**Kick-off: tracked carrier chassis for robot integrators**

Our customers build inspection and work robots for farms, quarries and building sites. They bring their own mast, arm or sensor head and need something to carry it. We will make a battery-driven, radio-controlled chassis on two rubber tracks, about 200 a year. It is a middle-priced product: cost counts, but a breakdown in a field counts more.

What it must do:
- Carry 100 kg, with the load's centre 150 mm above its mounting face.
- Climb and descend 25 degrees fully laden, and turn on the spot on dry concrete.
- Reach at least 0.9 m/s on the level and work two hours of mixed driving per charge.
- Run on 48 V with 1,500 W of drive power.
- Keep out dust and splashed water to IP54.
- Weigh no more than 120 kg without payload.

Limits: 1,000 mm wide for site gates, 1,400 mm long for a van, mounting face no higher than 550 mm. Standing laden on level ground, everything between the tracks must clear 90 mm.

Interfaces: customers' base plates have six M8 holes, two across at 400 mm and three along at 240 mm. They need 48 V at 10 A, CAN on a five-pin M12 connector, and a way to wire in their own emergency stop.

A dead vehicle must be free to roll and be towed. Fuses, motors and controls must be reachable with the payload still mounted.

We have the usual resources of a small vehicle builder: machining, welding, sheet work and assembly, with outside suppliers for castings, forgings, plastics, rubber, extrusions, gears, springs, coatings and circuit boards.

## Design

**What the slope asks of the tracks**

I size for 30 degrees, not 25, because rough ground adds local steps. My weight budget comes to 137 kg, so I calculate with 237 kg laden, or 2,325 N. With rolling resistance of 0.1, the climb takes 2,325 x (0.50 + 0.087) = 1,364 N, or 682 N per track. At the sprocket's pitch radius of 112 mm that is 76 N m a side.

Turning on the spot with a grip of 0.8 takes 0.8 x 2,325 x 0.784 / 4 = 365 N m. Over tracks 0.77 m apart, and with rolling drag added, each sprocket needs about 66 N m if the weight is spread evenly; then the climb governs. With all of it on the end wheels the moment doubles, and each needs 119.

**Hull between the tracks, load forward**

A hull above the tracks could use the full width. Its floor would have to clear a 230 mm track loop and 50 mm of wheel travel, so battery and motors would stand about 100 mm higher. I hang the hull between the tracks instead, with its belly at 180 mm. A 600 mm hull and two 136 mm tracks fit the gate.

The track rests on the ground for 784 mm, from idler to last road wheel. If the payload stood over the vehicle's own centre of mass, the laden centre would lie 254 mm ahead of the rear wheel and 418 mm high. It would tip backwards at 31 degrees, which leaves nothing for a bump. With the mounting pattern centred 240 mm ahead of the hull's middle, the distance is 391 mm and the angle 43 degrees. This also frees the rear of the hull for a service hatch.

**Two motors that don't fit end to end**

Each side gets a 750 W, 3,000 rpm servo motor of 2.39 N m. Through 30:1 at 92% it gives 66 N m, just short even at 25 degrees. At 40:1 the speed drops to 0.88 m/s. I take 35:1, which gives 77 N m and 1.0 m/s. The driver's current limit allows 150 N m for short peaks; the gearbox is rated for 110 and 176 peak.

In line with the sprocket, each drive would have 208 mm between its mount and the hull's middle. Motor, brake and encoder take 162, which leaves 46 for the reducer. So the motors lie lengthwise, ahead of right-angle gearboxes.

The track must not load the gearbox. At peak the sprocket sees at most 1,340 N of pull plus twice 1,000 N of tension. Its middle stands 49.5 mm outside the outer of two 6205 bearings, which are 39 apart. That bearing carries 3,340 x 88.5 / 39 = 7.6 kN, just under its static rating of 7.8, so this is for short peaks only. The 3% left covers no jolts: a stronger bearing must go in. The 25 mm shaft of 42CrMo4 bends at 165 N m, or 108 MPa, and 137 with the torque; notch and fatigue at its shoulder have still to be worked out. A floating splined sleeve passes only torque to it.

**Keeping the track on**

The track is a bought 136 x 44 x 62 belt with guide horns 32 mm high. Twin wheel discs stand 72 mm apart and straddle the horns with 3 mm a side. The nylon sprocket runs between them with the same play, and the horns reach 14 mm past its pocket floors.

The idler sits low in front, in a slider inside a sloping 50 mm square tube. A spring set to 1,850 N pushes it out and keeps about 1,850 / (cos 32° + cos 8°) = 1,000 N in each run, since the two runs leave the idler at those angles to the tube. The slider can go 24 mm out as the arms rise, but only 1.75 mm in before it meets a solid stem. That stops the idler from collapsing in reverse; a stone in the track must then be taken by the sprung rear arm.

**Wheels that give way**

Fixed wheels would lift a whole side over each stone. Three swing arms a side give 44 to 51 mm of upward travel, each on a coil-over shock. An arm is two 5 mm laser-cut cheeks welded to a pivot boss and an axle. The three shapes need no patterns or dies.

The 12 small and 8 large discs per vehicle make 4,000 a year from two sizes, enough for injection moulding in glass-filled nylon onto turned aluminium hubs, with rubber tyres cured on.

**A sealed box that carries the side frames**

I considered a tube frame with screwed panels, but every panel is a seam to seal. The hull is welded from laser-cut 1.5 and 2 mm steel, with one gasket under lid and hatch. A membrane vent lets it breathe as it cools.

The suspension hangs on 10 mm side frames, each held by nine M10 screws. Half the laden weight acts 85 mm outside the hull wall: 1,162 x 0.085 = 99 N m. Three ribs take this across the hull. If one rib took it all, without help from the belly, its 60 mm beam would see 122 MPa at a lightening hole with the vehicle at rest; track pull adds to this.

The payload stands on six welded bosses over three cross tubes, so its load bypasses the lid.

**Stopping on a hill**

Each motor has a 5 N m spring-applied brake, or 175 N m at the sprocket; holding on 30 degrees takes 65. Dropping the brakes at speed could pitch the vehicle over its nose. A stop therefore opens the contactor at once, but capacitors hold the brakes off while the drivers, fed by the braking current, slow the tracks at 1.2 m/s². On 30 degrees that needs a braking force of 0.72 of the normal force. With the load's centre at 200 mm, a rigid vehicle tips at 392 / 439 = 0.89. I estimate 0.75 with the springs' give, still to be tested. That is too thin, so the controller reads a tilt sensor and caps descents beyond 8 degrees at 0.2 m/s, from which even dropped brakes can't tip the vehicle. On 30 degrees, 0.75 leaves 6.9 degrees before it tips. Over these its centre, 589 mm from the front contact, must rise by 589 x (1 - cos 6.9°) = 4.3 mm, which takes all the motion of √(2 x 9.81 x 0.0043) = 0.29 m/s. The lighter hull that the mass limit calls for raises the laden centre by about 11 mm, which leaves 0.25. At 8 degrees the first sum gives 1.2 m/s, more than the vehicle reaches. The cap is to be tested laden with that hull.

Should the tilt sensor misread, a laden descent of 30 degrees at 1 m/s returns 960 W at the tracks. If the battery is full, about 830 W of this goes to a resistor on a finned heat sink that closes a window in the belly. I estimate 175 °C at the fins.

**Wiring and access**

Motors and electronics sit inside the hull, so no electric cable crosses a moving joint. Power runs along the left wall and signals along the right. Round plugs differ in size by use, and the control board's headers in type or number of ways. The payload has its own 15 A fuse and keyed socket, and the stop loop has a smaller keyed socket.

**Building and servicing it**

The hull is welded and coated, then takes the heat sink, its fin guard and the side frames. Bearing housings go in from outside; gearboxes and motors come down through the deck, and the sprockets go on outside. Idlers, upper wheels and arms follow with their inner discs, then the tracks with the idlers drawn back, then the outer discs. Electronics, battery, lid and hatch come last.

**Check against the brief**

- Payload 100 kg, centre at 150 mm: height met; the limit is 200. Strength isn't shown: cross tubes, ribs, side frames and arms have to be calculated for bumps.
- Climb 25 degrees: met by calculation, 67 N m needed and 77 available. At 30 degrees the margin is 1%.
- Descend 25 degrees: to be tested, with the stopping ramp and the speed cap.
- Turn on concrete: to be tested. If the weight sits on the wheels and not evenly along the track, more than 66 N m is needed, at worst 119; up to 150 is there for short turns.
- Speed: met, 1.0 m/s against 0.9.
- Two hours: missed at the payload's full 10 A, to be tested at less. The pack holds 48 x 30 = 1,440 Wh; level running takes about 230 W at the tracks. With the payload's full 10 A the need is 2 x (230 / 0.92 + 480) = 1,460 Wh, a miss even before motor losses. The pack must grow unless the buyer names a lower average draw.
- 48 V and 1,500 W: met, 2 x 750 W.
- IP54: to be tested.
- Mass 120 kg: missed. Hull 37, side frames 22, arms 12, wheels 11, tracks 15, drives 24, battery 10, electrics 6 and the fin guard 0.5 make 137.5 kg. The hull's 33 kg of steel must change to aluminium half as thick again, saving 33 x (1 - 1.5 x 2.7 / 7.85) = 16 kg, and the side frames must lose the last 1.5 kg and whatever a larger pack adds. Strength, price and the weight of that pack have to be worked out.
- Width 907 of 1,000, length 1,238 of 1,400, mounting face 485 of 550 mm: met.
- Clearance 90 mm: met. The side frames stand at 110 and the fin guard at 117. If the rear arms took all the payload, the frames would still clear 100 and the guard's rear edge about 95.
- Base plate, 48 V at 10 A, CAN and outside stop: met, with six M8 bosses at 400 and 240 mm, a 15 A fuse, a five-pin M12 and the stop socket.
- Radio control: receiver and antenna are fitted; their range is to be tested.
- Rolling and towing when dead: two brake release knobs and a tow eye provide for it; the drag of the gearboxes is to be tested.
- Access under payload: met for fuses, motors and controls, through the rear hatch, if the customer's base plate ends within 20 mm behind its last holes, which the buyer has yet to confirm.
- Cost: not costed; parts and labour must be priced before release.

I accept one weak spot: the battery comes out only with the payload off, though it charges in place. Another stays open. Packed mud on the fins or in their guard will trip the thermal switch and halt the vehicle, so the heat sink must move out of the mud's reach.

Two dangers must go, and their tests come before release. The fins get hot enough to burn, so a guard of 2 mm aluminium covers them, 8 mm off their tips, with slots 6 mm wide that keep fingers out; its own heat and the lost cooling are to be tested. If the controller or a driver fails at speed on a steep descent, the brakes fall in and a laden vehicle can go over; the speed cap is for this too. Past a sharp edge the cap slows the vehicle at 0.6 m/s², so it takes hold only after (1.0² - 0.2²) / (2 x 0.6) = 0.8 m, and until then the danger stays. The manual therefore has such edges crossed at a crawl, but that doesn't remove the danger: the brakes must be made to come on gently even without the controller.

Not yet in the model that follows:
- lighter hull and lighter side frames, which hold up its release
- larger pack, which waits for the buyer's answer
- stronger outer drive bearings
- heat sink out of the mud's reach
- brakes that come on gently even without the controller

design.py (build123d, millimetres) builds the pieces and their assembly, and ends with product, the parts list, where each made piece names the folder of its shop programs. Its other words: bodies: what moves as one, the first standing still; joins: how the copies of a body hold; joints: a tree, each at 0 in the pose drawn; stops: copies that meet at the end of a range; loops: pins that close a linkage; couples: gears, screws, belts and cables; followers: pushed along until they touch; rolls: how it runs on the floor; springs: their two ends; cables: drawn only; order: each copy with the way it comes from, and how far; show: about six seconds of the product at work; along: threaded on before the wire is fixed; carries: the load of its use; yearly: how many are made in a year; spec: the ratings, loads, sizes and flows of such a product; drives: what moves each axis; tools: tool points with their payload. Part 1 of 4:

FILE: design.py
"""Tracked robot chassis, 100 kg payload. x across, y rearward, z up; a size named _X is measured from the middle plane, on both sides."""
import math
from functools import cache

from build123d import *


UP, DOWN, FORWARD, BACK = (0, 0, 1), (0, 0, -1), (0, -1, 0), (0, 1, 0)

# Hull
HULL_X, BEND_R = 300, 2
SHEET, WALL_T, DECK_T = 2, 1.5, 1.5
EDGE_BREAK = 0.3  # the chamfer on cut edges that a hand meets
NOSE_Y, REAR_Y, TOP_Z, CHIN_Z, BELLY_Z, UNDERCUT = -580, 600, 485, 300, 180, 30
REAR_BEVEL = 35
REAR_UNDERCUT, REAR_LIP = 70, 20
INSIDE_X, FLOOR_Z = HULL_X - WALL_T, BELLY_Z + SHEET
RIVET_NUT_AT, RIVET_NUT_D = (-508, 465), 11
STATIONS = (-210, 40, 290)  # ribs and frame bolts
TUBES_Y = (-470, -230, 10)  # cross tubes: the payload stands forward, so that the laden vehicle doesn't rear on its 30 degree slope
FRAME_BOLT_Z, WELD_NUT_FLATS, WELD_NUT_THREAD = (205, 330), 17, 16
NOSE_BOLT_Y, TAIL_BOLT_PITCH = -355, 104  # in the corners of the hull, inboard of the idler beam and behind the sprocket
RIB_H, RIB_BEAM_H, RIB_BEAM_X, RIB_SWEEP, RIB_FLANGE, RIB_BOLT, RIB_TIP = 168, 60, 235, 60, 34, 20, 22
RIB_HOLE, RIB_HOLE_Z, RIB_HOLE_PITCH, RIB_HOLES = 28, 24, 44, 9  # lightening holes, low in the beam, where it bends least
DECK_Z, DECK_END, DECK_OPEN_X, DECK_RIM, DECK_BAR = 474, 572, 262, 38, 40
TUBE, TUBE_WALL, TUBE_VENT = 30, 1.5, 5
PAYLOAD_X, PAYLOAD_D, PAYLOAD_SHANK, TUBE_HOLE = 200, 20, 14, 14.2
PAYLOAD_BEVEL, GASKET_GRIP = 1.5, 0.5  # the seal weld to the deck lies in a bevel under the head, and the gasket closes round it
PAYLOAD_KG, PAYLOAD_H = 100, 200  # the rated load, and the most that its centre may stand above the bosses
LID_T, LID_GAP, GASKET_T = 2, 3, 5
LID_NUT = (9, 13, 3.5)  # shank, spacer head, its height
GASKET_FITTED = LID_NUT[2]  # lid and hatch are screwed down onto the nuts' heads, which leaves the foam 30% squeezed; it is drawn at its free thickness
LID_SCREW_X, LID_SCREW_Y = 278, -557
SEAM_Y, SEAM, HATCH_SCREW_Y, HATCH_PITCH, HATCH_TAB = 29, 2, 44, 125, (80, 23)  # the service hatch lies behind the payload
HATCH_BAR, HATCH_BAR_Y = 20, 315
DECK_TOP = DECK_Z + DECK_T
LID_Z = DECK_TOP + GASKET_FITTED
SCREW_ROW = [j * LID_SCREW_X / 2 for j in range(-2, 3)]
LID_SCREWS = [(x, y) for y in (LID_SCREW_Y, *TUBES_Y) for x in SCREW_ROW] + [(s * LID_SCREW_X, (a + b) / 2) for a, b in zip(TUBES_Y, TUBES_Y[1:]) for s in (-1, 1)]
HATCH_SCREWS = [(x, HATCH_SCREW_Y + k * HATCH_PITCH) for k in range(5) for x in SCREW_ROW if abs(x) == LID_SCREW_X or k in (0, 4)]
PAYLOAD_AT = [(s * PAYLOAD_X, y) for y in TUBES_Y for s in (-1, 1)]
TOW_T, TOW_R, TOW_HOLE, TOW_AT, TOW_FEET = 6, 22, 22, (58, 27), (10, 89)  # along the rear undercut and out from it
CLINCH = {4: (5.4, 7.9, 2), 6: (8.7, 11, 4)}  # shank, body, height
CLEAR, WIDE_M6, WIDE_M8, LOCK_NUT_T = {3: 3.2, 4: 4.5, 6: 6.6, 8: 9, 10: 11}, 7, 10, 9.4
PITCH = {3: 0.5, 4: 0.7, 6: 1, 8: 1.25, 10: 1.5, 12: 1.75, 16: 2}

# Track: 136 x 44 x 62
TRACK_X, TRACK_W, TRACK_PITCH, TRACK_LINKS = 385, 136, 44, 62
BELT_T, TREAD_H, TREAD_PHASE = 10, 15, 2
TRACK_GIVE = 6.5  # how far a wheel can press into the track while that keeps its drawn shape
BOW_R, BOW_RUN_OUT = (3000, 1500), 20  # the stiff belt arches over both upper spans
CORD = 4  # depth of the cords under the inner face
BLOCK_BASE, BLOCK_TOP, BLOCK_ROW = (52, 50), (36, 34), 41
DIAMOND, DIAMOND_H, BAR, BAR_H = (36, 28), 7, 10, 6
DRIVE_BAR_H, DRIVE_BAR_BASE, DRIVE_BAR_FLANK = 16, 24, 20
HORN_H, HORN_TIP, HORN_OUT, HORN_IN, HORN_RAMP = 32, 12, 33, 18, (3, 8)  # the horns reach 14 past the floors of the sprocket's pockets, so its rim guides them
TEETH = 16
SPROCKET_R = TEETH * TRACK_PITCH / math.tau - CORD

# Wheels and axes (y, z)
BIG_R, SMALL_R = 105, 90
IDLER = (-434, BELT_T + TREAD_H + BIG_R)
CARRIER = (-72, 310)
SPROCKET = (525, 316)
WHEEL_W, TYRE_T, TYRE_EDGE, DISC_OFFSET = 26, 8, 4, 49
RIM_T, WEB_T, HUB_R, HUB_W, HUB_T, DRAFT = 4, 3.5, 37, 34, 3.2, 1.5
SPOKES, SPOKE_T, SPOKE_W, SPOKE_SWEEP = 8, 3.2, 22, {BIG_R: 30, SMALL_R: 22}
WHEEL_BEARING, AXLE_SEAT_D = (20, 42, 16), 19.98  # 3004: two rows in back-to-back contact, which take the horns' side push; the inner ring stands still and slides on
SEAT_D, SEAT_TOP, SEAT_SHOULDER = 41.97, 12, (38.5, 3)  # P7, for a turning ring in the thin aluminium hub that each disc is moulded onto
INSERT_D, INSERT_GROOVE, SEAT_R, SEAT_LIP = 49, (47, 4), 28, (38, 2.5)  # the hub's knurled outside; the nylon round and behind it
CLIP_42 = (44.5, 37, 1.75)  # DIN 472: groove, inside, thickness
END_WASHER = (36, 3, 25, 2, 10.5)  # shield, its thickness, nose, its height, hole
END_THREAD = 25  # depth of the M10 in each axle end

# Side frame and suspension
FRAME_LOW_Z = 110
FRAME_T = 10
FRAME_X = HULL_X + FRAME_T
CHEEK_T, CHEEK_GAP = 5, 25
CHEEK_OUT = CHEEK_GAP / 2 + CHEEK_T
PIVOT_R, AXLE_R, LUG_R = 21, 22, 13
BOSS_D, BOSS_BAND, BOSS_W = 30, 34, 45
BUSH = (20, 23, 16.5, 30, 1.5)  # bore, outside, length, flange, its thickness
END_PLAY, PIN_PLAY = 0.2, 0.04
PIVOT_PIN = dict(d=BUSH[0], length=60, m=16, thread=22, head=(30, 14), key=10)  # ISO 7379
SHOCK_PIN = dict(d=16, length=40, m=12, thread=18, head=(24, 11), key=8)  # ISO 7379
NIPPLE_M, NIPPLE_THREAD = 6, 5  # DIN 71412 A
AXLE_D, AXLE_BAND, AXLE_SHORT = 26, 30, 1
POST_D, SHOCK_POST_D, SPIGOT_D, SPIGOT_L, WELD_PLAY = 30, 25, 18, 8, 0.4
SHOULDER = DISC_OFFSET - WHEEL_BEARING[2] / 2
AXLE_END = DISC_OFFSET + WHEEL_BEARING[2] / 2
THRUST = BOSS_W / 2 + BUSH[4] + END_PLAY
SHORT_SHOCK = dict(length=137, bump=24, droop=12, neck=30, buffer=10, coil=40, wire=5, turns=7)
LONG_SHOCK = dict(length=244, bump=46, droop=20, neck=39, buffer=20, coil=44, wire=6.5, turns=12)
EYE_D, EYE_W, SLEEVE_D, DAMPER_D, DAMPER_BORE, ROD_D, GUIDE_L, PISTON_L, SPRING_SEAT_T = 26, 24.4, SHOCK_PIN["d"], 24, 18, 8, 5, 4, 4
BUFFER_SQUEEZE = 0.5  # at full bump the rubber buffer has given this much of its length, and the piston is still clear of the cylinder's floor
EYE_BOLT_HOLE, WIDE_WASHER = 8.5, (8.4, 24, 2)
ARMS = {  # pivot, wheel axle, shock eye, the shock's angle from there, the hollow of the cheek's back, its lightening holes (y, z, d)
    "front": dict(pivot=(-72, 165), axle=(-185, BELT_T + TREAD_H + SMALL_R), eye=(-162, 226), angle=-6, shock=SHORT_SHOCK, wheel=SMALL_R, hollow=(-124, 197, 22), holes=[(-163, 156, 32), (-126, 147, 24)]),
    "middle": dict(pivot=(-28, 165), axle=(85, BELT_T + TREAD_H + SMALL_R), eye=(38, 160), angle=88, shock=SHORT_SHOCK, wheel=SMALL_R, hollow=None, holes=[(10, 152, 20), (44, 135, 20)]),
    "rear": dict(pivot=(220, 185), axle=(350, BELT_T + TREAD_H + BIG_R), eye=(420, 172), angle=139, shock=LONG_SHOCK, wheel=BIG_R, hollow=(345, 183, 28), holes=[(266, 165, 20), (302, 150, 20)]),
}

# Idler beam and sprung tensioner; a size named _S is measured up the beam from the idler's axis
BEAM_SLOPE, BEAM, BEAM_WALL, MOUTH_S, TAIL_S = 32, 50, 2.5, -48, 233
BEAM_POST_S, BEAM_POST_D, BEAM_POST_BORE = 160, 40, 30
ACCESS_D = 20  # through both sides, for the frame bolt behind them
TAKE_UP, SLACKEN, RECOIL = 24, 20, PITCH[12]  # the idler's travel: out, in for fitting the track, and in against the spring, which is one turn of the jack
SLIDER_S, SLIDER_PLAY, SLIDER_EDGE, IDLER_AXLE_D, SLOT_PLAY = (-24, 32), 0.6, 3, 24, 1
TENSION_SPRING = dict(outer=42, wire=6.5, active=11, free=150, fitted=100)  # 37 N/mm and 1,850 N, which keeps 870 to 990 N in the track
SPRING_SEAT, SEAT_STEM_D, SEAT_BOSS, SEAT_SOCKET = (44, 8), 18, (20, 20), (12.5, 24)  # flange; stem; boss; the hole for the jack screw
JACK_BLOCK, JACK_L, JACK_NUT_T = (46, 10), 140, 10.8

# Drive
DRIVE_BEARING = (25, 52, 15)  # 6205
BEARING_X = (289, 328)
CLIP_52, CLIP_25 = (55, 46, 2), (23.9, 30, 1.2)  # DIN 472 and DIN 471: groove, free edge, thickness
SEAL, LEAD_IN = (32, 45, 7), (2.5, 20)  # DIN 3760; length and angle of the cones that seal and O-ring slide over
HOUSING_X, HOUSING_END_X, HOUSING_D, HOUSING_SPIGOT, FLANGE_D, FLANGE_T, FLANGE_PCD = 283, 352, 70, 66, 118, 9, 100
O_RING, O_RING_X, O_RING_GROOVE = (63, 2), 292, 2.7
HOUSING_PILOT = 69  # the holes in frame and wall are wider than the O-ring, which passes them untouched
FLANGE_GASKET_T, MOUNT_LAND = 1.5, (80, 1.2)  # the mount is bolted down on its land, which leaves the gasket 20% squeezed
GEARBOX_X, MOUNT_WAIST, MOUNT_FLANGES, GEARBOX_PILOT, MOUNT_THREAD = 208, 76, (12, 24), (80, 4), 16
SHAFT_X, PRESS_D, BEARING_SPACER = 252, 25.01, (25.5, 31)
SPLINE, SPLINE_L, SPLINE_PLAY, NECK = dict(module=1.25, teeth=18, angle=20, shift=0.8, tip=24.75, root=21.4), 20, 0.06, (21, 13)  # JIS D 2001, 25 x 18 x 1.25
COUPLING_D, COUPLING_BORE, COUPLING_ROOT, COUPLING_FLOAT, OUTPUT_X = 32, 22.5, 25.25, 0.5, 214  # the sleeve floats on both splines and takes up their misalignment
KEY = (8, 7, 50, 4, 3.3)  # DIN 6885: width, height, length, depth in the shaft, depth in the hub
HUB_X, HUB_L, HUB_D, HUB_FLANGE, HUB_FLANGE_T, HUB_PCD, HUB_BOLTS = 356, 56, 42, 80, 10, 64, 6
SPROCKET_W, SPROCKET_RIM_R, SPROCKET_HUB_R, SPROCKET_SPOKE, SPROCKET_CORNER = 30, 76, 42, 18, 7
SPROCKET_SLEEVE, SLEEVE_HOLE = (8.4, 13), 12.9  # the bolts clamp steel sleeves, which drive the nylon
POCKET_PLAY, POCKET_FLOOR, POCKET_R, TOOTH_EDGE = 2, 2, 5.5, 2
HUB_END_X, SPROCKET_X, SPROCKET_BORE = HUB_X + HUB_L, TRACK_X - SPROCKET_W / 2, HUB_D + 0.2
SHAFT_END_X = HUB_END_X - AXLE_SHORT  # so the end bolt clamps the hub against the shaft's collar
KEY_X = (HUB_X + SHAFT_END_X) / 2
RATIO, MOTOR_RPM, MOTOR_NM, EFFICIENCY, PEAK_NM = 35, 3000, 2.39, 0.92, 150
GEARBOX_FLANGE, GEARBOX_FLANGE_T, GEARBOX_D, GEARBOX_AXIS, GEARBOX_NECK = 90, 10, 82, 108, 85
MOTOR_SQUARE, MOTOR_PILOT, MOTOR_PCD, MOTOR_FLANGE_T, MOTOR_SHAFT = 80, (70, 3), 90, 10, (19, 35)  # 80 servo flange
MOTOR_L, BRAKE_L, ENCODER_L, ROTOR_D, TAIL_D = 100, 40, 22, 42, 12
MOTOR_X = GEARBOX_X - GEARBOX_AXIS
LEVER_AT, LEVER_L, LEVER_T, LEVER_SWING = (20, 40, 118), 20, 4, 30  # the brake's hand release, on the motor
RELEASE_Z, RELEASE_HOLE, RELEASE_STROKE, RELEASE_ROD = SPROCKET[1] + LEVER_AT[1] + LEVER_L, 16, 10, (6, 26)  # its knob, behind the motor on the rear panel

# Battery and electrics
BATTERY, BATTERY_Y, PAD_T, PAD_FITTED = (340, 180, 140), -110, 4, 3
TRAY_H, TRAY_FLANGE, TRAY_LIP, TRAY_LIP_L, TRAY_END_W, TRAY_WINDOW = 30, 27, 22, 300, 160, (140, 136)
STRAP_W, STRAP_Y, STRAP_SCREW_X = 20, 55, 188
TRAY_X, TRAY_Y = BATTERY[0] / 2 + 1 + SHEET, BATTERY[1] / 2 + 1 + SHEET
BATTERY_Z = SHEET + PAD_FITTED
PLATE, PLATE_T, PLATE_Y, PLATE_POST, PLATE_POST_AT = (500, 200), 2, 165, (16, 16), (236, 86)
PLATE_Z = FLOOR_Z + PLATE_POST[1]
PLATE_MID_POST = (120, 6)  # with eight posts the plate rings far above the tread's 23 Hz
PLATE_POSTS = [(a * PLATE_POST_AT[0], b * PLATE_POST_AT[1]) for a in (-1, 0, 1) for b in (-1, 1)] + [(s * PLATE_MID_POST[0], PLATE_MID_POST[1]) for s in (-1, 1)]
SINK, SINK_Y, SINK_WINDOW, SINK_GASKET_W = (272, 216, 4), 390, (212, 156), 13  # the heat sink closes a window in the belly, under the motor bay
FINS, FIN_PITCH, FIN_T, FIN_H, FIN_ROOT = 20, 14, 2.6, 45, 1.5  # along the way of travel, and clear of the ground by more than the side frames
SEAT_ROOT = 0.5  # in the three gaps that take screws the roots are smaller, so the heads lie flat
SINK_Z, SINK_SCREW_AT = BELLY_Z - GASKET_FITTED, (9 * FIN_PITCH, 98)
SINK_SCREWS = [(a * SINK_SCREW_AT[0], b * SINK_SCREW_AT[1]) for a in (-1, 0, 1) for b in (-1, 0, 1) if a or b]
RESISTOR, RESISTOR_SCREW_AT, SINK_RIB, SINK_THREAD = (168, 120, 20), (6.5 * FIN_PITCH, 45), (8, 12), 7  # its screws go blind into the thick roots of two fins
RESISTOR_SCREWS = [(a * RESISTOR_SCREW_AT[0], b * RESISTOR_SCREW_AT[1]) for a in (-1, 1) for b in (-1, 1)]
GUARD_GAP, GUARD_ROOM, GUARD_FLANGE, GUARD_SCREW_AT = 8, 10, 24, (161, 90)  # the fin guard: under the fins, and round the heat sink
GUARD_SLOT, GUARD_PITCH = (6, 64, 40), (12, 72)  # width, which keeps fingers off the fins; length in the floor and in the walls
GUARD_SCREWS = [(a * GUARD_SCREW_AT[0], b * GUARD_SCREW_AT[1]) for a in (-1, 1) for b in (-1, 1)]
EAR_T, EAR_W = 3, 14
UNITS = {  # piece, its place on the plate, its screws
    "right driver": ("Motor driver", (-MOTOR_X, 54), (72, 0)),
    "left driver": ("Motor driver", (MOTOR_X, 54), (72, 0)),
    "plus": ("Branch fuses", (53, -20), (55, 0)),
    "minus": ("Distribution block", (53, -65), (55, 0)),
    "contactor": ("Contactor", (156, -48), (0, 34)),
    "fuse": ("Main fuse", (207, -50), (0, 41)),
    "shunt": ("Shunt regulator", (208, 44), (0, 35)),
    "fuses": ("Control fuses", (-42, -50), (0, 35)),
}
BOARD, BOARD_T, BOARD_AT, BOARD_HOLES, STANDOFF = (150, 90), 1.6, (-150, -48), (70, 40), (4.2, 10)
BOARD_SCREWS = [(a * BOARD_HOLES[0], b * BOARD_HOLES[1]) for a in (-1, 1) for b in (-1, 1)]
BOARD_SOCKETS = {  # JST VH for 48 V and the smaller XH for logic, with another number of ways for each use
    "gauge": ("XH5", -54, 38), "right brake": ("VH4", -32, 38), "CAN": ("XH4", -10, 38), "left brake": ("VH4", 12, 38), "overheat": ("XH2", 31, 38), "supply": ("VH5", 52, 38),
    "stop": ("VH2", -54, -38), "remote stop": ("VH6", -35, -38), "receiver": ("XH3", -16, -38), "coil": ("VH3", 54, -38),
}
RECEIVER_AT = (-215, 45)
PANEL_Z = 412
PANEL = {"Isolator": (200, 22), "Charge socket": (135, 22), "Payload socket": (70, 22), "Stop button": (0, 22), "Charge gauge": (-70, 22), "Data socket": (-135, 16), "Antenna": (-200, 16), "Stop socket": (-245, 16), "Vent plug": (245, 16)}  # x, hole
PANEL_HOLES = [(x, PANEL_Z, d) for x, d in PANEL.values()] + [(s * MOTOR_X, RELEASE_Z, RELEASE_HOLE) for s in (-1, 1)]
CAPS, CAP_L, CONTACT_DEPTH = {"Charge socket": "Charge cap", "Payload socket": "Charge cap", "Stop socket": "Loop plug", "Data socket": "Data plug"}, 9, 10  # both power sockets take the same blind cap
DATA_FACE, DATA_THREAD, DATA_DEPTH, DATA_INSERT, DATA_PLUG = -13, 12, 9, 8, (15, 28)  # M12 A-coded, five ways; the plug's grip
FACES = {  # thread; the sunk contacts' number, bore and pitch circle; the groove for the plug's shroud; its keyway's width and reach
    "Charge socket": dict(thread=24, poles=3, bore=2.5, pcd=9, shroud=(14, 18), key=(3, 10.5)),
    "Payload socket": dict(thread=24, poles=2, bore=2.5, pcd=9, shroud=(14, 18), key=(4, 10.5)),
    "Stop socket": dict(thread=16, poles=2, bore=1.5, pcd=4.5, shroud=(8, 11), key=(2, 6.6)),
}
PANEL_NUT_T, PANEL_PLAY, STOP_STROKE = 5, 0.4, 4
PANEL_SEAL_D, PANEL_SEAL_T, PANEL_SEAL_FITTED = {22: 30, 16: 20}, 1, 0.8
CONTROLS = {  # each latches inside its switch
    "Isolator": ("Isolator key", "hinge", FORWARD, 90), "Stop button": ("Stop knob", "slide", FORWARD, STOP_STROKE), "Release control": ("Release knob", "slide", BACK, RELEASE_STROKE),
}
CLIP_Y, CLIP_SLOT, CLIP_WALL, CLIP_L = (235, 370), (12, 44), 2, 14
MOTOR_OPENING, REAR_OPENING = 240, 490  # y at which the leads' ends come down through the deck
RUN_X = INSIDE_X - CLIP_WALL - CLIP_SLOT[0] / 2
ROUND_PLUGS = {"power": (20, 24, 30), "payload": (16, 19, 28), "charge": (14, 17, 28), "sensor": (12, 15, 28), "brake": (8, 10, 22)}  # thread, grip, length: another size for each use
JST = {"XH": (2.5, 4.9, 5.75, 7), "VH": (3.96, 5.84, 9.7, 11)}  # pitch, length of both ends, width, height
VH_ROW, VH_PIN, VH_PEG = 0.35, 1.7, (-1.5, 3.4, 1.45)  # in the board: the row of pins beside the middle, their holes, and the keying peg from pin 1
PLUG_THREAD, JST_WALL, JST_FLOOR, JST_PROUD, JST_GRIP = 9, 0.8, 1.5, 3, 0.05
TERMINAL_DEPTH, LUG_T, LUG_REACH, LUG_H, WIRE_HOLE = 12, 1.5, 13, 20, (7.4, 8)
PORTS = {  # where the leads plug in, all along the piece's z
    "Battery": {"plus": ("screw", 90, 0, 146), "minus": ("screw", 30, 0, 146)},
    "Motor driver": {"motor": ("power", 0, 18, 48), "encoder": ("sensor", -42, -2, 48), "in": ("XH4", -52, -30, 44), "out": ("XH4", -22, -30, 44), "plus": ("wire", 52, -22, 49), "minus": ("wire", 36, -22, 49)},
    "Distribution block": {k: ("wire", 13 * (k - 3), 0, 32) for k in range(7)},
    "Branch fuses": {"in": ("wire", 39, -13, 32)} | {use: ("wire", 20 * k - 39, 14, 32) for k, use in enumerate(("bus", "right driver", "left driver", "shunt"))},
    "Contactor": {"in": ("screw", 0, 13, 62), "out": ("screw", 0, -13, 62), "coil": ("VH3", -34, 0, 23)},
    "Main fuse": {"in": ("screw", 0, -20, 24), "out": ("screw", 0, 20, 24)},
    "Control fuses": {f"{use} {end}": ("wire", 14 * k - 14, y, 30) for k, use in enumerate(("feed", "payload", "charge")) for end, y in (("in", -18), ("out", 18)) if (use, end) != ("payload", "in")},
    "Shunt regulator": {"plus": ("wire", -10, -14, 41), "minus": ("wire", 10, -14, 41), "dump plus": ("wire", -10, 10, 41), "dump minus": ("wire", 10, 10, 41)},
    "Braking resistor": {"plus": ("gland", 56, -45, 28), "minus": ("gland", 74, -45, 28), "overheat": ("gland", -74, -45, 28)},
    "Receiver": {"link": ("XH3", 0, -16, 21), "aerial": ("gland", 0, 16, 23)},
    "Motor stator": {"power": ("power", 0, 54, 86)},
    "Motor brake": {"brake": ("brake", 46, 0, 132)},
    "Motor encoder": {"encoder": ("sensor", -42, 0, 157)},
    "Isolator": {"in": ("screw", 0, -14, 38), "out": ("screw", 0, 14, 38)},
    "Charge socket": {"lead": ("charge", 0, 0, 34)},
    "Payload socket": {"lead": ("payload", 0, 0, 34)},
    "Stop socket": {"lead": ("VH2", 0, 0, 30)},
    "Stop button": {"lead": ("VH2", 0, 0, 50)},
    "Charge gauge": {"lead": ("XH5", 0, 0, 36)},
    "Data socket": {"lead": ("XH4", 0, 0, 26)},
    "Antenna": {"lead": ("gland", 0, 0, 22)},
}
LOW = (Align.CENTER, Align.CENTER, Align.MIN)
HIGH = (Align.CENTER, Align.CENTER, Align.MAX)


# ---- Outlines

def toward(start, length, degrees):
    return start[0] + length * math.cos(math.radians(degrees)), start[1] + length * math.sin(math.radians(degrees))


def less(a, b):
    return a[0] - b[0], a[1] - b[1]


def bearing_of(a, b):
    return math.degrees(math.atan2(b[1] - a[1], b[0] - a[0]))


def ring_of(pcd, count=4, start=45):
    return [toward((0, 0), pcd / 2, start + 360 * k / count) for k in range(count)]


def tangents(circles):
    """For a band laid anticlockwise round circles (x, y, r): the direction from each one's centre to the point where it leaves the rim."""
    return [bearing_of(a, b) - math.degrees(math.acos((a[2] - b[2]) / math.dist(a[:2], b[:2]))) for a, b in zip(circles, circles[1:] + circles[:1])]


def band(circles):
    """The face inside such a band; a negative radius is a hollow."""
    out = tangents(circles)
    with BuildSketch() as sketch:
        with BuildLine():
            for k, (c, after) in enumerate(zip(circles, circles[1:] + circles[:1])):
                wrap = (out[k] - out[k - 1]) % 360 - 360 * (c[2] < 0)
                ThreePointArc(*(toward(c, c[2], out[k - 1] + wrap * f) for f in (0, 0.5, 1)))
                Line(toward(c, c[2], out[k]), toward(after, after[2], out[k]))
        make_face()
    return sketch.sketch


def rounded(corners):
    """The face inside corners (x, y) or (x, y, radius)."""
    with BuildSketch() as sketch:
        Polygon(*(c[:2] for c in corners), align=None)
        for x, y, r in (c for c in corners if len(c) == 3):
            fillet(sketch.vertices().sort_by_distance((x, y, 0))[0], r)
    return sketch.sketch


def folds(line):
    """The angle by which a line turns at each of its inner corners."""
    return [(bearing_of(b, c) - bearing_of(a, b) + 180) % 360 - 180 for a, b, c in zip(line, line[1:], line[2:])]


def folded(line):
    """The section of a bent sheet that lies to the left of a line."""
    turns = [0, *folds(line), 0]
    ways = [bearing_of(line[0], line[1]), *(bearing_of(a, b) for a, b in zip(line, line[1:]))]
    other = [toward(p, SHEET / math.cos(math.radians(t / 2)), w + t / 2 + 90) for p, w, t in zip(line, ways, turns)]
    corner = lambda p, t: (*p, BEND_R + SHEET * (t > 0)) if t else p
    return rounded([corner(p, t) for p, t in zip(line, turns)] + [corner(p, -t) for p, t in zip(other, turns)][::-1])


def stepped(z, steps, edge=0.5, bore=False):
    """Points (r, z) along steps (diameter, length) that begin at z, with each outside edge chamfered."""
    points, way = [], -1 if bore else 1
    for k, (d, length) in enumerate(steps):
        r = d / 2
        free = [j not in range(len(steps)) or way * (d - steps[j][0]) > 2 * edge for j in (k - 1, k + 1)]
        points += [(r - way * edge, z), (r, z + edge)] if free[0] else [(r, z)]
        z += length
        points += [(r, z - edge), (r - way * edge, z)] if free[1] else [(r, z)]
    return points


def section(outside, inside=None):
    """The half section of a round piece, to be revolved about z."""
    inside = inside or [(0, outside[0][1]), (0, outside[-1][1])]
    return Plane.XZ * rounded([*outside, *inside[::-1]])


def rim_edges(plate):
    """The edges round the outline of a flat piece, on both its faces."""
    return [edge for face in plate.faces().filter_by(Plane.XY) for edge in face.outer_wire().edges()]


def tapped(m, depth):
    """A blind tapped hole, from z = 0 downward: the thread, three pitches of core hole and the drill's point."""
    r, floor = (m - PITCH[m]) / 2, -depth - 3 * PITCH[m]
    with BuildPart() as hole:
        revolve(Plane.XZ * rounded([(0, 0), (m / 2 + 0.5, 0), (m / 2, -0.5), (m / 2, -depth), (r, -depth), (r, floor), (0, floor - r * math.tan(math.radians(20)))]), Axis.Z)
    return hole.part


# ---- Hull

BELLY_Y = NOSE_Y + (CHIN_Z - BELLY_Z) / math.tan(math.radians(UNDERCUT))
HEEL_Y = REAR_Y - REAR_UNDERCUT
NOSE_LINE = [(NOSE_Y, TOP_Z), (NOSE_Y, CHIN_Z), (BELLY_Y, BELLY_Z), (HEEL_Y - REAR_LIP, BELLY_Z)]
SHELF_Y = REAR_Y - REAR_BEVEL + TOP_Z - DECK_Z
REAR_LINE = [NOSE_LINE[-1], (HEEL_Y, BELLY_Z), (REAR_Y, BELLY_Z + REAR_UNDERCUT), (REAR_Y, TOP_Z - REAR_BEVEL), (SHELF_Y, DECK_Z), (SHELF_Y - REAR_LIP, DECK_Z)]
CORNER_BOLTS = [(NOSE_BOLT_Y, FLOOR_Z + WELD_NUT_FLATS / 2), *((REAR_Y - SHEET - WELD_NUT_FLATS / 2, SPROCKET[1] + s * TAIL_BOLT_PITCH / 2) for s in (-1, 1))]
FRAME_BOLTS = [(y, z) for y in STATIONS for z in FRAME_BOLT_Z] + CORNER_BOLTS
DECK_FRONT = NOSE_Y + SHEET
DECK_BARS = [*((y - DECK_BAR / 2, y + DECK_BAR / 2) for y in TUBES_Y[:-1]), (TUBES_Y[-1] - DECK_BAR / 2, HATCH_SCREW_Y + 16), (HATCH_BAR_Y - HATCH_BAR / 2 - 2, HATCH_BAR_Y + HATCH_BAR / 2 + 2)]
DECK_WINDOWS = list(zip([DECK_FRONT + DECK_RIM, *(back for _, back in DECK_BARS)], [*(front for front, _ in DECK_BARS), DECK_END - DECK_RIM - 5]))


def sink_opening():
    """The window in the belly, and the holes for the nuts of heat sink and fin guard."""
    with BuildSketch() as sketch:
        RectangleRounded(*SINK_WINDOW, 10)
        with Locations(*SINK_SCREWS, *GUARD_SCREWS):
            Circle(LID_NUT[0] / 2)
    return sketch.sketch


def make_nose_sheet():
    with BuildPart() as part:
        extrude(Plane.YZ * folded(NOSE_LINE), INSIDE_X, both=True)
        chamfer(part.edges().filter_by(Axis.X).group_by(Axis.Z)[-1], EDGE_BREAK)
        extrude(Pos(0, SINK_Y, BELLY_Z) * sink_opening(), SHEET, mode=Mode.SUBTRACT)
    return part.part


def make_rear_panel():
    with BuildPart() as part:
        extrude(Plane.YZ * folded(REAR_LINE), INSIDE_X, both=True)
        with BuildSketch(Plane.XZ.offset(-REAR_Y)):
            for x, z, d in PANEL_HOLES:
                with Locations((x, z)):
                    Circle((d + PANEL_PLAY) / 2)
        extrude(amount=SHEET, mode=Mode.SUBTRACT)
    return part.part


def make_tow_eye():
    off_undercut = lambda along, out: toward(toward((HEEL_Y, BELLY_Z), along, 45), out, -45)
    with BuildPart() as part:
        with BuildSketch():
            add(band([(*off_undercut(TOW_FEET[0], 2), 2), (*off_undercut(*TOW_AT), TOW_R), (*off_undercut(TOW_FEET[1], 2), 2)]))
            with Locations(off_undercut(*TOW_AT)):
                Circle(TOW_HOLE / 2, mode=Mode.SUBTRACT)
        extrude(amount=TOW_T)
    return part.part


def make_side_wall():
    with BuildPart() as part:
        with BuildSketch():
            add(rounded([(*NOSE_LINE[0], 1), *((*p, BEND_R + SHEET) for p in NOSE_LINE[1:3] + REAR_LINE[1:4]), (REAR_Y - REAR_BEVEL, TOP_Z, BEND_R + SHEET)]))
            with Locations(*FRAME_BOLTS):
                Circle(CLEAR[10] / 2, mode=Mode.SUBTRACT)
            with Locations(RIVET_NUT_AT):
                Circle(RIVET_NUT_D / 2, mode=Mode.SUBTRACT)
            with Locations(SPROCKET):
                Circle(HOUSING_PILOT / 2 + 1, mode=Mode.SUBTRACT)
                with Locations(*ring_of(FLANGE_PCD)):
                    Circle(CLEAR[8] / 2, mode=Mode.SUBTRACT)
        extrude(amount=WALL_T)
        chamfer(rim_edges(part), EDGE_BREAK)
    return part.part


def rib_web():
    """The flat middle of a rib: a low beam that sweeps up into a gusset at each wall."""
    x = INSIDE_X - BEND_R - SHEET
    half = [(x, 0), (x, RIB_H), (x - RIB_TIP, RIB_H, 5), (RIB_BEAM_X, RIB_BEAM_H, RIB_SWEEP)]
    with BuildSketch() as sketch:
        add(rounded(half + [(-c[0], *c[1:]) for c in half[::-1]]))
        with Locations((0, RIB_HOLE_Z)):
            with GridLocations(RIB_HOLE_PITCH, 0, RIB_HOLES, 1):
                Circle(RIB_HOLE / 2, mode=Mode.SUBTRACT)
    return sketch.sketch


def make_rib():
    turn = BEND_R + SHEET
    with BuildPart() as part:
        extrude(rib_web(), SHEET)
        for s in (-1, 1):
            line = [(s * (INSIDE_X - 2 * turn), 0), (s * INSIDE_X, 0), (s * INSIDE_X, RIB_FLANGE)][::s]
            extrude(Plane.XZ * folded(line), RIB_H, dir=(0, 1, 0))
        with BuildSketch(Plane.YZ):
            with Locations(*((z - FLOOR_Z, RIB_BOLT) for z in FRAME_BOLT_Z)):
                Circle(CLEAR[10] / 2)
        extrude(amount=INSIDE_X, both=True, mode=Mode.SUBTRACT)
    return part.part


def deck_outline(gap, corner, screw, boss):
    """What deck and gasket share."""
    with BuildSketch() as sketch:
        with Locations((0, (DECK_FRONT + DECK_END) / 2)):
            RectangleRounded(2 * (INSIDE_X - gap), DECK_END - DECK_FRONT - 2 * gap, corner)
        for front, back in DECK_WINDOWS:
            with Locations((0, (front + back) / 2)):
                RectangleRounded(2 * DECK_OPEN_X, back - front, 10, mode=Mode.SUBTRACT)
        with Locations(*LID_SCREWS, *HATCH_SCREWS):
            Circle(screw / 2, mode=Mode.SUBTRACT)
        with Locations(*PAYLOAD_AT):
            Circle(boss / 2, mode=Mode.SUBTRACT)
    return sketch.sketch


def make_deck():
    with BuildPart() as part:
        extrude(deck_outline(0, 1, LID_NUT[0], PAYLOAD_SHANK + WELD_PLAY), DECK_T)
        split(bisect_by=Plane((0, DECK_END, DECK_T - EDGE_BREAK), z_dir=(0, 1, 1)), keep=Keep.BOTTOM)  # the rear edge lies open under the hatch's tab
    return part.part


def make_lid_gasket():
    with BuildPart() as part:
        extrude(deck_outline(LID_GAP, 6, LID_NUT[1] + 1, PAYLOAD_D - GASKET_GRIP), GASKET_T)
    return part.part


def cover(front, back, screws):
    """What lid and hatch share."""
    with BuildSketch() as sketch:
        with Locations((0, (front + back) / 2)):
            RectangleRounded(2 * (INSIDE_X - LID_GAP), back - front, 6)
        with Locations(*screws):
            Circle(WIDE_M6 / 2, mode=Mode.SUBTRACT)
    return sketch.sketch


def make_lid():
    with BuildPart() as part:
        extrude(cover(DECK_FRONT + LID_GAP, SEAM_Y - SEAM / 2, LID_SCREWS), LID_T)
        chamfer(rim_edges(part), EDGE_BREAK)
        with Locations(*PAYLOAD_AT):
            Hole(PAYLOAD_D / 2 + 1)
    return part.part


def make_hatch():
    with BuildPart() as part:
        with BuildSketch():
            add(cover(SEAM_Y + SEAM / 2, DECK_END - LID_GAP, HATCH_SCREWS))
            with Locations((0, DECK_END - LID_GAP + HATCH_TAB[1] - 16)):  # a finger goes under this tab, over the rear bevel
                RectangleRounded(HATCH_TAB[0], 32, 8)
        extrude(amount=LID_T)
        chamfer(rim_edges(part), EDGE_BREAK)
    return part.part


def square_tube(side, wall):
    with BuildSketch() as sketch:
        RectangleRounded(side, side, 2 * wall)
        RectangleRounded(side - 2 * wall, side - 2 * wall, wall, mode=Mode.SUBTRACT)
    return sketch.sketch


def make_cross_tube():
    with BuildPart() as part:
        extrude(Plane.YZ * square_tube(TUBE, TUBE_WALL), INSIDE_X, both=True)
        with Locations((-PAYLOAD_X, 0), (PAYLOAD_X, 0)):
            Hole(TUBE_HOLE / 2)
        with Locations(*((x, 0) for x in SCREW_ROW)):
            Cylinder(TUBE_HOLE / 2, TUBE, align=LOW, mode=Mode.SUBTRACT)
        Cylinder(TUBE_VENT / 2, TUBE, align=HIGH, mode=Mode.SUBTRACT)
    return part.part


def make_hatch_bar():
    with BuildPart() as part:
        extrude(Plane.YZ * square_tube(HATCH_BAR, TUBE_WALL), INSIDE_X, both=True)
        Cylinder(TUBE_VENT / 2, HATCH_BAR, align=HIGH, mode=Mode.SUBTRACT)
    return part.part


PAYLOAD_BOSS = stepped(-DECK_T - TUBE - 4, [(PAYLOAD_SHANK, DECK_T + TUBE + 4), (PAYLOAD_D, TOP_Z - DECK_TOP)])
PAYLOAD_BOSS[3:5] = [(PAYLOAD_D / 2 - PAYLOAD_BEVEL, 0), (PAYLOAD_D / 2, PAYLOAD_BEVEL)]
PAYLOAD_THREAD = 18


def make_payload_boss():
    with BuildPart() as part:
        revolve(section(PAYLOAD_BOSS), Axis.Z)
        add(Pos(Z=PAYLOAD_BOSS[-1][1]) * tapped(8, PAYLOAD_THREAD), mode=Mode.SUBTRACT)
    return part.part


PLATE_POST_SIDE = stepped(0, [PLATE_POST])


def make_plate_post():
    with BuildPart() as part:
        revolve(section(PLATE_POST_SIDE), Axis.Z)
        Hole(6 / 2)
    return part.part


TRAY_LINE = [(-TRAY_X - TRAY_FLANGE, TRAY_H), (-TRAY_X, TRAY_H), (-TRAY_X, 0), (TRAY_X, 0), (TRAY_X, TRAY_H), (TRAY_X + TRAY_FLANGE, TRAY_H)]
LIP_LINE = [(-TRAY_Y, TRAY_LIP), (-TRAY_Y, 0), (TRAY_Y, 0), (TRAY_Y, TRAY_LIP)]
STRAP_HALF = [(TRAY_X - SHEET, BATTERY_Z + BATTERY[2]), (TRAY_X - SHEET, TRAY_H + SHEET), (TRAY_X + TRAY_FLANGE, TRAY_H + SHEET)]
STRAP_LINE = [(-x, z) for x, z in STRAP_HALF[::-1]] + STRAP_HALF
STRAP_SCREWS = [(a * STRAP_SCREW_X, b * STRAP_Y) for a in (-1, 1) for b in (-1, 1)]
TRAY_WINDOW_PITCH = TRAY_WINDOW[0] + 30


def make_battery_tray():
    with BuildPart() as part:
        extrude(Plane.XZ * folded(TRAY_LINE), TRAY_END_W / 2, both=True)
        extrude(Plane.YZ * folded(LIP_LINE), TRAY_LIP_L / 2, both=True)
        with BuildSketch():
            with GridLocations(TRAY_WINDOW_PITCH, 0, 2, 1):
                RectangleRounded(*TRAY_WINDOW, 10)
        extrude(amount=SHEET, mode=Mode.SUBTRACT)
        with Locations(*STRAP_SCREWS):
            Hole(CLINCH[6][0] / 2)
    return part.part


def make_battery_strap():
    with BuildPart() as part:
        extrude(Plane.XZ * folded(STRAP_LINE), STRAP_W / 2, both=True)
        with Locations((-STRAP_SCREW_X, 0), (STRAP_SCREW_X, 0)):
            Hole(WIDE_M6 / 2)
    return part.part


def make_battery_pad():
    with BuildPart() as part:
        with BuildSketch():
            RectangleRounded(BATTERY[0] - 10, BATTERY[1] - 10, 20)
        extrude(amount=PAD_T)
    return part.part


# ---- Side frame, idler beam and swing arms

def anchor(arm):
    """Where an arm's shock hangs on the side frame."""
    return toward(arm["eye"], arm["shock"]["length"], arm["angle"])


BEAM_POST = toward(IDLER, BEAM_POST_S, BEAM_SLOPE)
FRAME_WINDOWS = [
    [(-330, 180), (-238, 126), (-106, 126), (-106, 188), (-260, 188), (-280, 180)],
    [(-194, 220), (-88, 220), (-88, 280), (-98, 290), (-98, 336), (-194, 333)],
    [(-54, 240), (20, 240), (20, 340), (-46, 338), (-46, 290), (-54, 280)],
    [(66, 203), (192, 203), (210, 214), (210, 344), (66, 341)],
    [(244, 212), (262, 206), (278, 222), (302, 222), (318, 200), (480, 234), (480, 262), (460, 296), (460, 350), (308, 346), (308, 314), (244, 304)],
]


def make_side_frame():
    slope = math.radians(UNDERCUT)
    on_undercut = lambda z, r: (BELLY_Y + (BELLY_Z - z + r / math.cos(slope)) / math.tan(slope), z, r)
    with BuildPart() as part:
        with BuildSketch():
            add(band([on_undercut(196, 15), on_undercut(FRAME_LOW_Z + 40, 40), (-85, FRAME_LOW_Z + 40, 40), (*ARMS["middle"]["pivot"], 32), (50, 155, -35), (160, 155, -35), (*ARMS["rear"]["pivot"], 27),
                      *((*at, 16) for at in CORNER_BOLTS[1:]), (*SPROCKET, FLANGE_D / 2 + 3), (430, 463, -100), (STATIONS[0], FRAME_BOLT_Z[1], 16), (-256, 284, -30), (*BEAM_POST, 32)]))
            for corners in FRAME_WINDOWS:
                add(rounded([(*c, 8) for c in corners]), mode=Mode.SUBTRACT)
            with Locations(*FRAME_BOLTS):
                Circle(CLEAR[10] / 2, mode=Mode.SUBTRACT)
            with Locations(CARRIER, *(a["pivot"] for a in ARMS.values()), *(anchor(a) for a in ARMS.values())):
                Circle((SPIGOT_D + WELD_PLAY) / 2, mode=Mode.SUBTRACT)
            with Locations(BEAM_POST):
                Circle((BEAM_POST_D - 4 + WELD_PLAY) / 2, mode=Mode.SUBTRACT)
            with Locations(SPROCKET):
                Circle(HOUSING_PILOT / 2 + 0.3, mode=Mode.SUBTRACT)
                with Locations(*ring_of(FLANGE_PCD)):
                    Circle(WIDE_M8 / 2, mode=Mode.SUBTRACT)
        extrude(amount=FRAME_T)
        chamfer(rim_edges(part), EDGE_BREAK)
    return part.part


REACH = TRACK_X - FRAME_X  # from the side frame to the middle of the track
PIVOT_POST = stepped(-SPIGOT_L, [(SPIGOT_D, SPIGOT_L), (POST_D, REACH - THRUST)])
SHOCK_POST = stepped(-SPIGOT_L, [(SPIGOT_D, SPIGOT_L), (SHOCK_POST_D, REACH - CHEEK_GAP / 2)])
PIVOT_PILOT, SHOCK_PILOT = PIVOT_PIN["length"] - 2 * THRUST, SHOCK_PIN["length"] - CHEEK_GAP  # how deep a pin's shoulder sits in its post
PIN_RUN_OUT = 3
CARRIER_POST = stepped(-SPIGOT_L, [(SPIGOT_D, SPIGOT_L), (AXLE_D, REACH - AXLE_END), (AXLE_SEAT_D, 2 * AXLE_END - AXLE_SHORT)])
BEAM_POST_SIDE = stepped(-SPIGOT_L, [(BEAM_POST_D - 4, SPIGOT_L), (BEAM_POST_D, REACH - BEAM / 2)])


def pin_post(outline, pin, pilot):
    """A post that is bored and tapped for a shoulder screw."""
    top = outline[-1][1]
    with BuildPart() as part:
        revolve(section(outline), Axis.Z)
        with Locations((0, 0, top)):
            CounterSinkHole(pin["d"] / 2, pin["d"] / 2 + 0.5, pilot, counter_sink_angle=90)
        add(Pos(Z=top - pilot) * tapped(pin["m"], pin["thread"] + PIN_RUN_OUT), mode=Mode.SUBTRACT)
    return part.part


def make_pivot_post():
    return pin_post(PIVOT_POST, PIVOT_PIN, PIVOT_PILOT)


def make_shock_post():
    return pin_post(SHOCK_POST, SHOCK_PIN, SHOCK_PILOT)


def make_carrier_post():
    with BuildPart() as part:
        revolve(section(CARRIER_POST), Axis.Z)
        add(Pos(Z=CARRIER_POST[-1][1]) * tapped(10, END_THREAD), mode=Mode.SUBTRACT)
    return part.part


def make_beam_post():
    with BuildPart() as part:
        revolve(section(BEAM_POST_SIDE), Axis.Z)
        Hole(BEAM_POST_BORE / 2)
    return part.part


# The beam and all that lies in it: the idler's axis along x, z up the beam, y toward its underside.
ACCESS_AT = toward((0, 0), math.dist(IDLER, CORNER_BOLTS[0]), 90 - BEAM_SLOPE + bearing_of(IDLER, CORNER_BOLTS[0]))
SLOT_S = (-TAKE_UP + SLOT_PLAY / 2, SLACKEN - SLOT_PLAY / 2)
SLIDER = BEAM - 2 * BEAM_WALL - SLIDER_PLAY
SEAT_S = SLIDER_S[1] + TENSION_SPRING["fitted"]
SPRING_SEAT_SIDE = stepped(SLIDER_S[1] + RECOIL, [(SEAT_STEM_D, TENSION_SPRING["fitted"] - RECOIL), SPRING_SEAT, SEAT_BOSS])
JACK_TIP_S, BACK_OFF = SPRING_SEAT_SIDE[-1][1] - SEAT_SOCKET[1], TAIL_S - SPRING_SEAT_SIDE[-1][1]


def make_idler_beam():
    with BuildPart() as part:
        extrude(Plane.XY.offset(MOUTH_S) * square_tube(BEAM, BEAM_WALL), TAIL_S - MOUTH_S)
        with BuildSketch(Plane.YZ):
            with Locations((0, sum(SLOT_S) / 2)):
                SlotCenterToCenter(SLOT_S[1] - SLOT_S[0], IDLER_AXLE_D + SLOT_PLAY, rotation=90)
            with Locations(ACCESS_AT):
                Circle(ACCESS_D / 2)
        extrude(amount=BEAM, both=True, mode=Mode.SUBTRACT)
    return part.part


def make_jack_block():
    with BuildPart() as part:
        with BuildSketch():
            RectangleRounded(JACK_BLOCK[0], JACK_BLOCK[0], 3)
        extrude(amount=JACK_BLOCK[1])
        Hole(12 / 2)
    return part.part

def make_tension_slider():
    with BuildPart() as part:
        with BuildSketch(Plane.XY.offset(SLIDER_S[0])) as block:
            Rectangle(SLIDER, SLIDER)
            chamfer(block.vertices(), SLIDER_EDGE)
        extrude(amount=SLIDER_S[1] - SLIDER_S[0])
        Cylinder(KEEPER_HOLE / 2, -SLIDER_S[0], align=HIGH, mode=Mode.SUBTRACT)
        with Locations(Plane.YZ.offset(SLIDER / 2)):
            CounterSinkHole(IDLER_AXLE_D / 2, IDLER_AXLE_D / 2 + 0.5, counter_sink_angle=90)
    return part.part


def make_tension_spring():  # its coils are drawn as a sleeve
    return tube(TENSION_SPRING["outer"] - 2 * TENSION_SPRING["wire"], TENSION_SPRING["outer"], TENSION_SPRING["fitted"])


def make_spring_seat():  # in reverse and in braking the slider stands on its stem, and the rear arm keeps the loop taut
    with BuildPart() as part:
        revolve(section(SPRING_SEAT_SIDE), Axis.Z)
        with Locations((0, 0, SPRING_SEAT_SIDE[-1][1])):
            CounterSinkHole(SEAT_SOCKET[0] / 2, SEAT_SOCKET[0] / 2 + 1, SEAT_SOCKET[1], counter_sink_angle=90)
    return part.part


SEAT_L = AXLE_END - AXLE_SHORT - SHOULDER
IDLER_AXLE = stepped(-SHOULDER - SEAT_L, [(AXLE_SEAT_D, SEAT_L), (IDLER_AXLE_D - 0.05, 2 * SHOULDER), (AXLE_SEAT_D, SEAT_L)], 0.3)
KEEPER_THREAD, KEEPER_HOLE = 12, 10.5  # an M6 is screwed home in the axle, and its head keys this in the slider
CARRIER_SPACER = [stepped(0, [(d, 2 * SHOULDER)], bore=d < AXLE_D) for d in (AXLE_D, WHEEL_BEARING[0] + 0.5)]
ARM_AXLE = stepped(-SHOULDER - SEAT_L, [(AXLE_SEAT_D, SEAT_L), (AXLE_D, SHOULDER - CHEEK_GAP / 2), (AXLE_BAND, CHEEK_GAP), (AXLE_D, SHOULDER - CHEEK_GAP / 2), (AXLE_SEAT_D, SEAT_L)])
PIVOT_BOSS = stepped(-BOSS_W / 2, [(BOSS_D, (BOSS_W - CHEEK_GAP) / 2), (BOSS_BAND, CHEEK_GAP), (BOSS_D, (BOSS_W - CHEEK_GAP) / 2)]), stepped(-BOSS_W / 2, [(BUSH[1], BOSS_W)], bore=True)
END_WASHER_SIDE = stepped(0, [END_WASHER[2:4], END_WASHER[:2]], 0.3)


def axle(outline):
    with BuildPart() as part:
        revolve(section(outline), Axis.Z)
        for turn in (0, 180):
            add(Rot(X=turn) * Pos(Z=outline[-1][1]) * tapped(10, END_THREAD), mode=Mode.SUBTRACT)
    return part.part


def make_idler_axle():
    with BuildPart() as part:
        add(axle(IDLER_AXLE))
        add(Plane.YZ.offset(IDLER_AXLE_D / 2) * tapped(6, KEEPER_THREAD), mode=Mode.SUBTRACT)
    return part.part


def make_arm_axle():  # the core holes of its two threads meet
    with BuildPart() as part:
        add(axle(ARM_AXLE))
        Hole((10 - PITCH[10]) / 2)
    return part.part


def turned(outside, inside):
    with BuildPart() as part:
        revolve(section(outside, inside), Axis.Z)
    return part.part


def make_carrier_spacer():
    return turned(*CARRIER_SPACER)


def make_pivot_boss():
    with BuildPart() as part:
        revolve(section(*PIVOT_BOSS), Axis.Z)
        with Locations(Plane.YZ.offset(BOSS_BAND / 2)):
            Hole(NIPPLE_M / 2, BOSS_BAND / 2)
    return part.part


def make_end_washer():
    with BuildPart() as part:
        revolve(section(END_WASHER_SIDE), Axis.Z)
        Hole(END_WASHER[4] / 2)
    return part.part


def arm_cheek(arm):
    """A cheek of a swing arm, about its pivot."""
    wheel, eye = less(arm["axle"], arm["pivot"]), less(arm["eye"], arm["pivot"])
    circles = [(0, 0, PIVOT_R), (*wheel, AXLE_R), (*eye, LUG_R)] + ([(*less(arm["hollow"], arm["pivot"]), -arm["hollow"][2])] if arm["hollow"] else [])
    with BuildPart() as part:
        with BuildSketch():
            add(band(circles if wheel[0] > 0 else circles[::-1]))
            for at, d in (((0, 0), BOSS_D + WELD_PLAY), (wheel, AXLE_D + WELD_PLAY), (eye, EYE_BOLT_HOLE), *((less(hole, arm["pivot"]), hole[2]) for hole in arm["holes"])):
                with Locations(at):
                    Circle(d / 2, mode=Mode.SUBTRACT)
        extrude(amount=CHEEK_T)
    return part.part


def make_front_arm_cheek():
    return arm_cheek(ARMS["front"])


def make_middle_arm_cheek():
    return arm_cheek(ARMS["middle"])


def make_rear_arm_cheek():
    return arm_cheek(ARMS["rear"])


def swing(arm, change):
    """The angle about +x through which an arm turns when its shock grows by change."""
    a, b = math.dist(arm["pivot"], arm["eye"]), math.dist(arm["pivot"], anchor(arm))
    spread = lambda length: math.degrees(math.acos((a * a + b * b - length * length) / (2 * a * b)))
    side = math.copysign(1, math.sin(math.radians(bearing_of(arm["pivot"], arm["eye"]) - bearing_of(arm["pivot"], anchor(arm)))))
    return side * (spread(arm["shock"]["length"] + change) - spread(arm["shock"]["length"]))


def droop_to_track(arm):
    """The angle about +x through which an arm turns until its wheel has sunk by TRACK_GIVE."""
    y, z = less(arm["axle"], arm["pivot"])
    slope = lambda height: math.degrees(math.asin(height / math.hypot(y, z)))
    return math.copysign(slope(z) - slope(z - TRACK_GIVE), -y)


# ---- Coil-over shocks (bought), along z from the eye on the frame

def shock_end(shock):
    """An eye with its neck and spring seat; its bronze bush is drawn as one with it"""
    with BuildPart() as part:
        revolve(section(stepped(EYE_D / 2 - 4, [(14, shock["neck"] - SPRING_SEAT_T - EYE_D / 2 + 4), (shock["coil"] + 2, SPRING_SEAT_T)])), Axis.Z)
        with BuildSketch(Plane.YZ):
            Circle(EYE_D / 2)
            Circle(SLEEVE_D / 2 + 0.03, mode=Mode.SUBTRACT)
        extrude(amount=EYE_W / 2, both=True)
    return part.part


def damper_end(shock):
    return shock["length"] - shock["neck"] - shock["buffer"] * (1 - BUFFER_SQUEEZE) - shock["bump"]


def damper(shock):
    end, room = damper_end(shock), shock["droop"] + PISTON_L + shock["bump"] + 1
    with BuildPart() as part:
        add(shock_end(shock))
        revolve(section([(DAMPER_D / 2, shock["neck"]), (DAMPER_D / 2, end - 1), (DAMPER_D / 2 - 1, end)]), Axis.Z)
        with Locations((0, 0, end)):
            Hole(ROD_D / 2 + 0.03, GUIDE_L)
        with Locations((0, 0, end - GUIDE_L)):
            Cylinder(DAMPER_BORE / 2, room, align=HIGH, mode=Mode.SUBTRACT)
    return part.part


def rod(shock):
    piston = shock["length"] - damper_end(shock) + GUIDE_L + shock["droop"]
    with BuildPart() as part:
        add(shock_end(shock))
        revolve(section([(ROD_D / 2, shock["neck"]), (ROD_D / 2, piston), (DAMPER_BORE / 2 - 0.04, piston), (DAMPER_BORE / 2 - 0.04, piston + PISTON_L)]), Axis.Z)
    return part.part


def buffer(shock):
    return turned([(11, 0), (11, shock["buffer"] / 2), (8, shock["buffer"])], [(ROD_D / 2, 0), (ROD_D / 2, shock["buffer"])])


def coil(shock):
    length, r = shock["length"] - 2 * shock["neck"], (shock["coil"] - shock["wire"]) / 2
    with BuildPart() as part:
        with BuildLine() as path:
            Helix(length / shock["turns"], length, r)
        with BuildSketch(Plane(path.line @ 0, z_dir=path.line % 0)):
            Circle(shock["wire"] / 2)
        sweep(is_frenet=True)
        Box(3 * r, 3 * r, length, align=LOW, mode=Mode.INTERSECT)
    return part.part


def make_short_damper():
    return damper(SHORT_SHOCK)


def make_long_damper():
    return damper(LONG_SHOCK)


def make_short_shock_rod():
    return rod(SHORT_SHOCK)


def make_long_shock_rod():
    return rod(LONG_SHOCK)


def make_short_bump_stop():
    return buffer(SHORT_SHOCK)


def make_long_bump_stop():
    return buffer(LONG_SHOCK)


def make_short_spring():
    return coil(SHORT_SHOCK)


def make_long_spring():
    return coil(LONG_SHOCK)


# ---- Wheels: moulded discs, parted in their middle plane

def lean(height):
    return height * math.tan(math.radians(DRAFT))


def rim_line(radius):
    r, w = radius - TYRE_T, WHEEL_W / 2
    return [(r - lean(w), -w), (r, 0), (r - lean(w), w)]


INSERT_BACK = -WHEEL_BEARING[2] / 2 - SEAT_SHOULDER[1]
SEAT_BACK = SEAT_LIP[1] - INSERT_BACK
INSERT_OUTSIDE = [(d / 2, z) for d, z in ((INSERT_D, INSERT_BACK), (INSERT_D, -INSERT_GROOVE[1] / 2), (INSERT_GROOVE[0], -INSERT_GROOVE[1] / 2),
                                          (INSERT_GROOVE[0], INSERT_GROOVE[1] / 2), (INSERT_D, INSERT_GROOVE[1] / 2), (INSERT_D, SEAT_TOP))]
INSERT_INSIDE = [(SEAT_SHOULDER[0] / 2, INSERT_BACK), (SEAT_SHOULDER[0] / 2, -WHEEL_BEARING[2] / 2), (SEAT_D / 2, -WHEEL_BEARING[2] / 2), (SEAT_D / 2, SEAT_TOP - 0.5), (SEAT_D / 2 + 0.5, SEAT_TOP)]


def make_wheel_hub():
    with BuildPart() as part:
        revolve(section(INSERT_OUTSIDE, INSERT_INSIDE), Axis.Z)
        with Locations((0, 0, WHEEL_BEARING[2] / 2)):
            Cylinder(CLIP_42[0] / 2, CLIP_42[2] + 0.1, align=LOW, mode=Mode.SUBTRACT)
    return part.part


def disc(radius):
    """Nylon, moulded onto the hub."""
    r, web, hub, w = radius - TYRE_T, WEB_T / 2, HUB_W / 2, WHEEL_W / 2
    face = lambda seat: [(r - RIM_T + lean(w), w), (r - RIM_T, web, 1.2), (HUB_R, web, 1.2), (HUB_R - lean(hub), hub), (HUB_R - HUB_T + lean(hub), hub), (HUB_R - HUB_T, web, 1), (SEAT_R, web, 1), (SEAT_R - lean(seat), seat)]
    seat = [*INSERT_OUTSIDE[::-1], (SEAT_LIP[0] / 2, INSERT_BACK), (SEAT_LIP[0] / 2, -SEAT_BACK)]
    root, tip, sweep_angle = HUB_R - HUB_T / 2, r - RIM_T / 2, SPOKE_SWEEP[radius]
    with BuildPart() as spoke:
        with BuildLine() as path:
            ThreePointArc((root, 0), toward((0, 0), (root + tip) / 2, -0.4 * sweep_angle), toward((0, 0), tip, -sweep_angle))
        with BuildSketch(Plane(path.line @ 0, x_dir=(0, 0, 1), z_dir=path.line % 0)):
            h, t = SPOKE_W / 2, SPOKE_T / 2
            Polygon((0, t), (-h, t - lean(h)), (-h, lean(h) - t), (0, -t), (h, lean(h) - t), (h, t - lean(h)), align=None)
        sweep()
    with BuildPart() as part:
        revolve(Plane.XZ * rounded([*rim_line(radius), *face(SEAT_TOP), *seat, *((c[0], -c[1], *c[2:]) for c in face(SEAT_BACK)[::-1])]), Axis.Z)
        with PolarLocations(0, SPOKES):
            add(spoke.part)
    return part.part


def tyre(radius):
    """Rubber, moulded onto the rim."""
    with BuildPart() as part:
        revolve(Plane.XZ * rounded([(radius, -WHEEL_W / 2, TYRE_EDGE), (radius, WHEEL_W / 2, TYRE_EDGE), *rim_line(radius)[::-1]]), Axis.Z)
    return part.part


def make_large_disc():
    return disc(BIG_R)


def make_small_disc():
    return disc(SMALL_R)


def make_large_tyre():
    return tyre(BIG_R)


def make_small_tyre():
    return tyre(SMALL_R)


# ---- Track (bought), drawn in (y, z) as it lies on the wheels

def bow(a, b, radius):
    """The circle on which the track arches from wheel a to wheel b."""
    span, to_a, to_b = math.dist(a[:2], b[:2]), *(math.hypot(radius - c[2], BOW_RUN_OUT) for c in (a, b))
    return *toward(a, to_a, bearing_of(a, b) + math.degrees(math.acos((to_a ** 2 + span ** 2 - to_b ** 2) / (2 * to_a * span)))), radius


def track_circles(depth):
    idler, rear, sprocket, carrier = (*IDLER, BIG_R), (*ARMS["rear"]["axle"], BIG_R), (*SPROCKET, SPROCKET_R), (*CARRIER, SMALL_R)
    return [(y, z, r + depth) for y, z, r in (idler, rear, sprocket, bow(sprocket, carrier, BOW_R[0]), carrier, bow(carrier, idler, BOW_R[1]))]
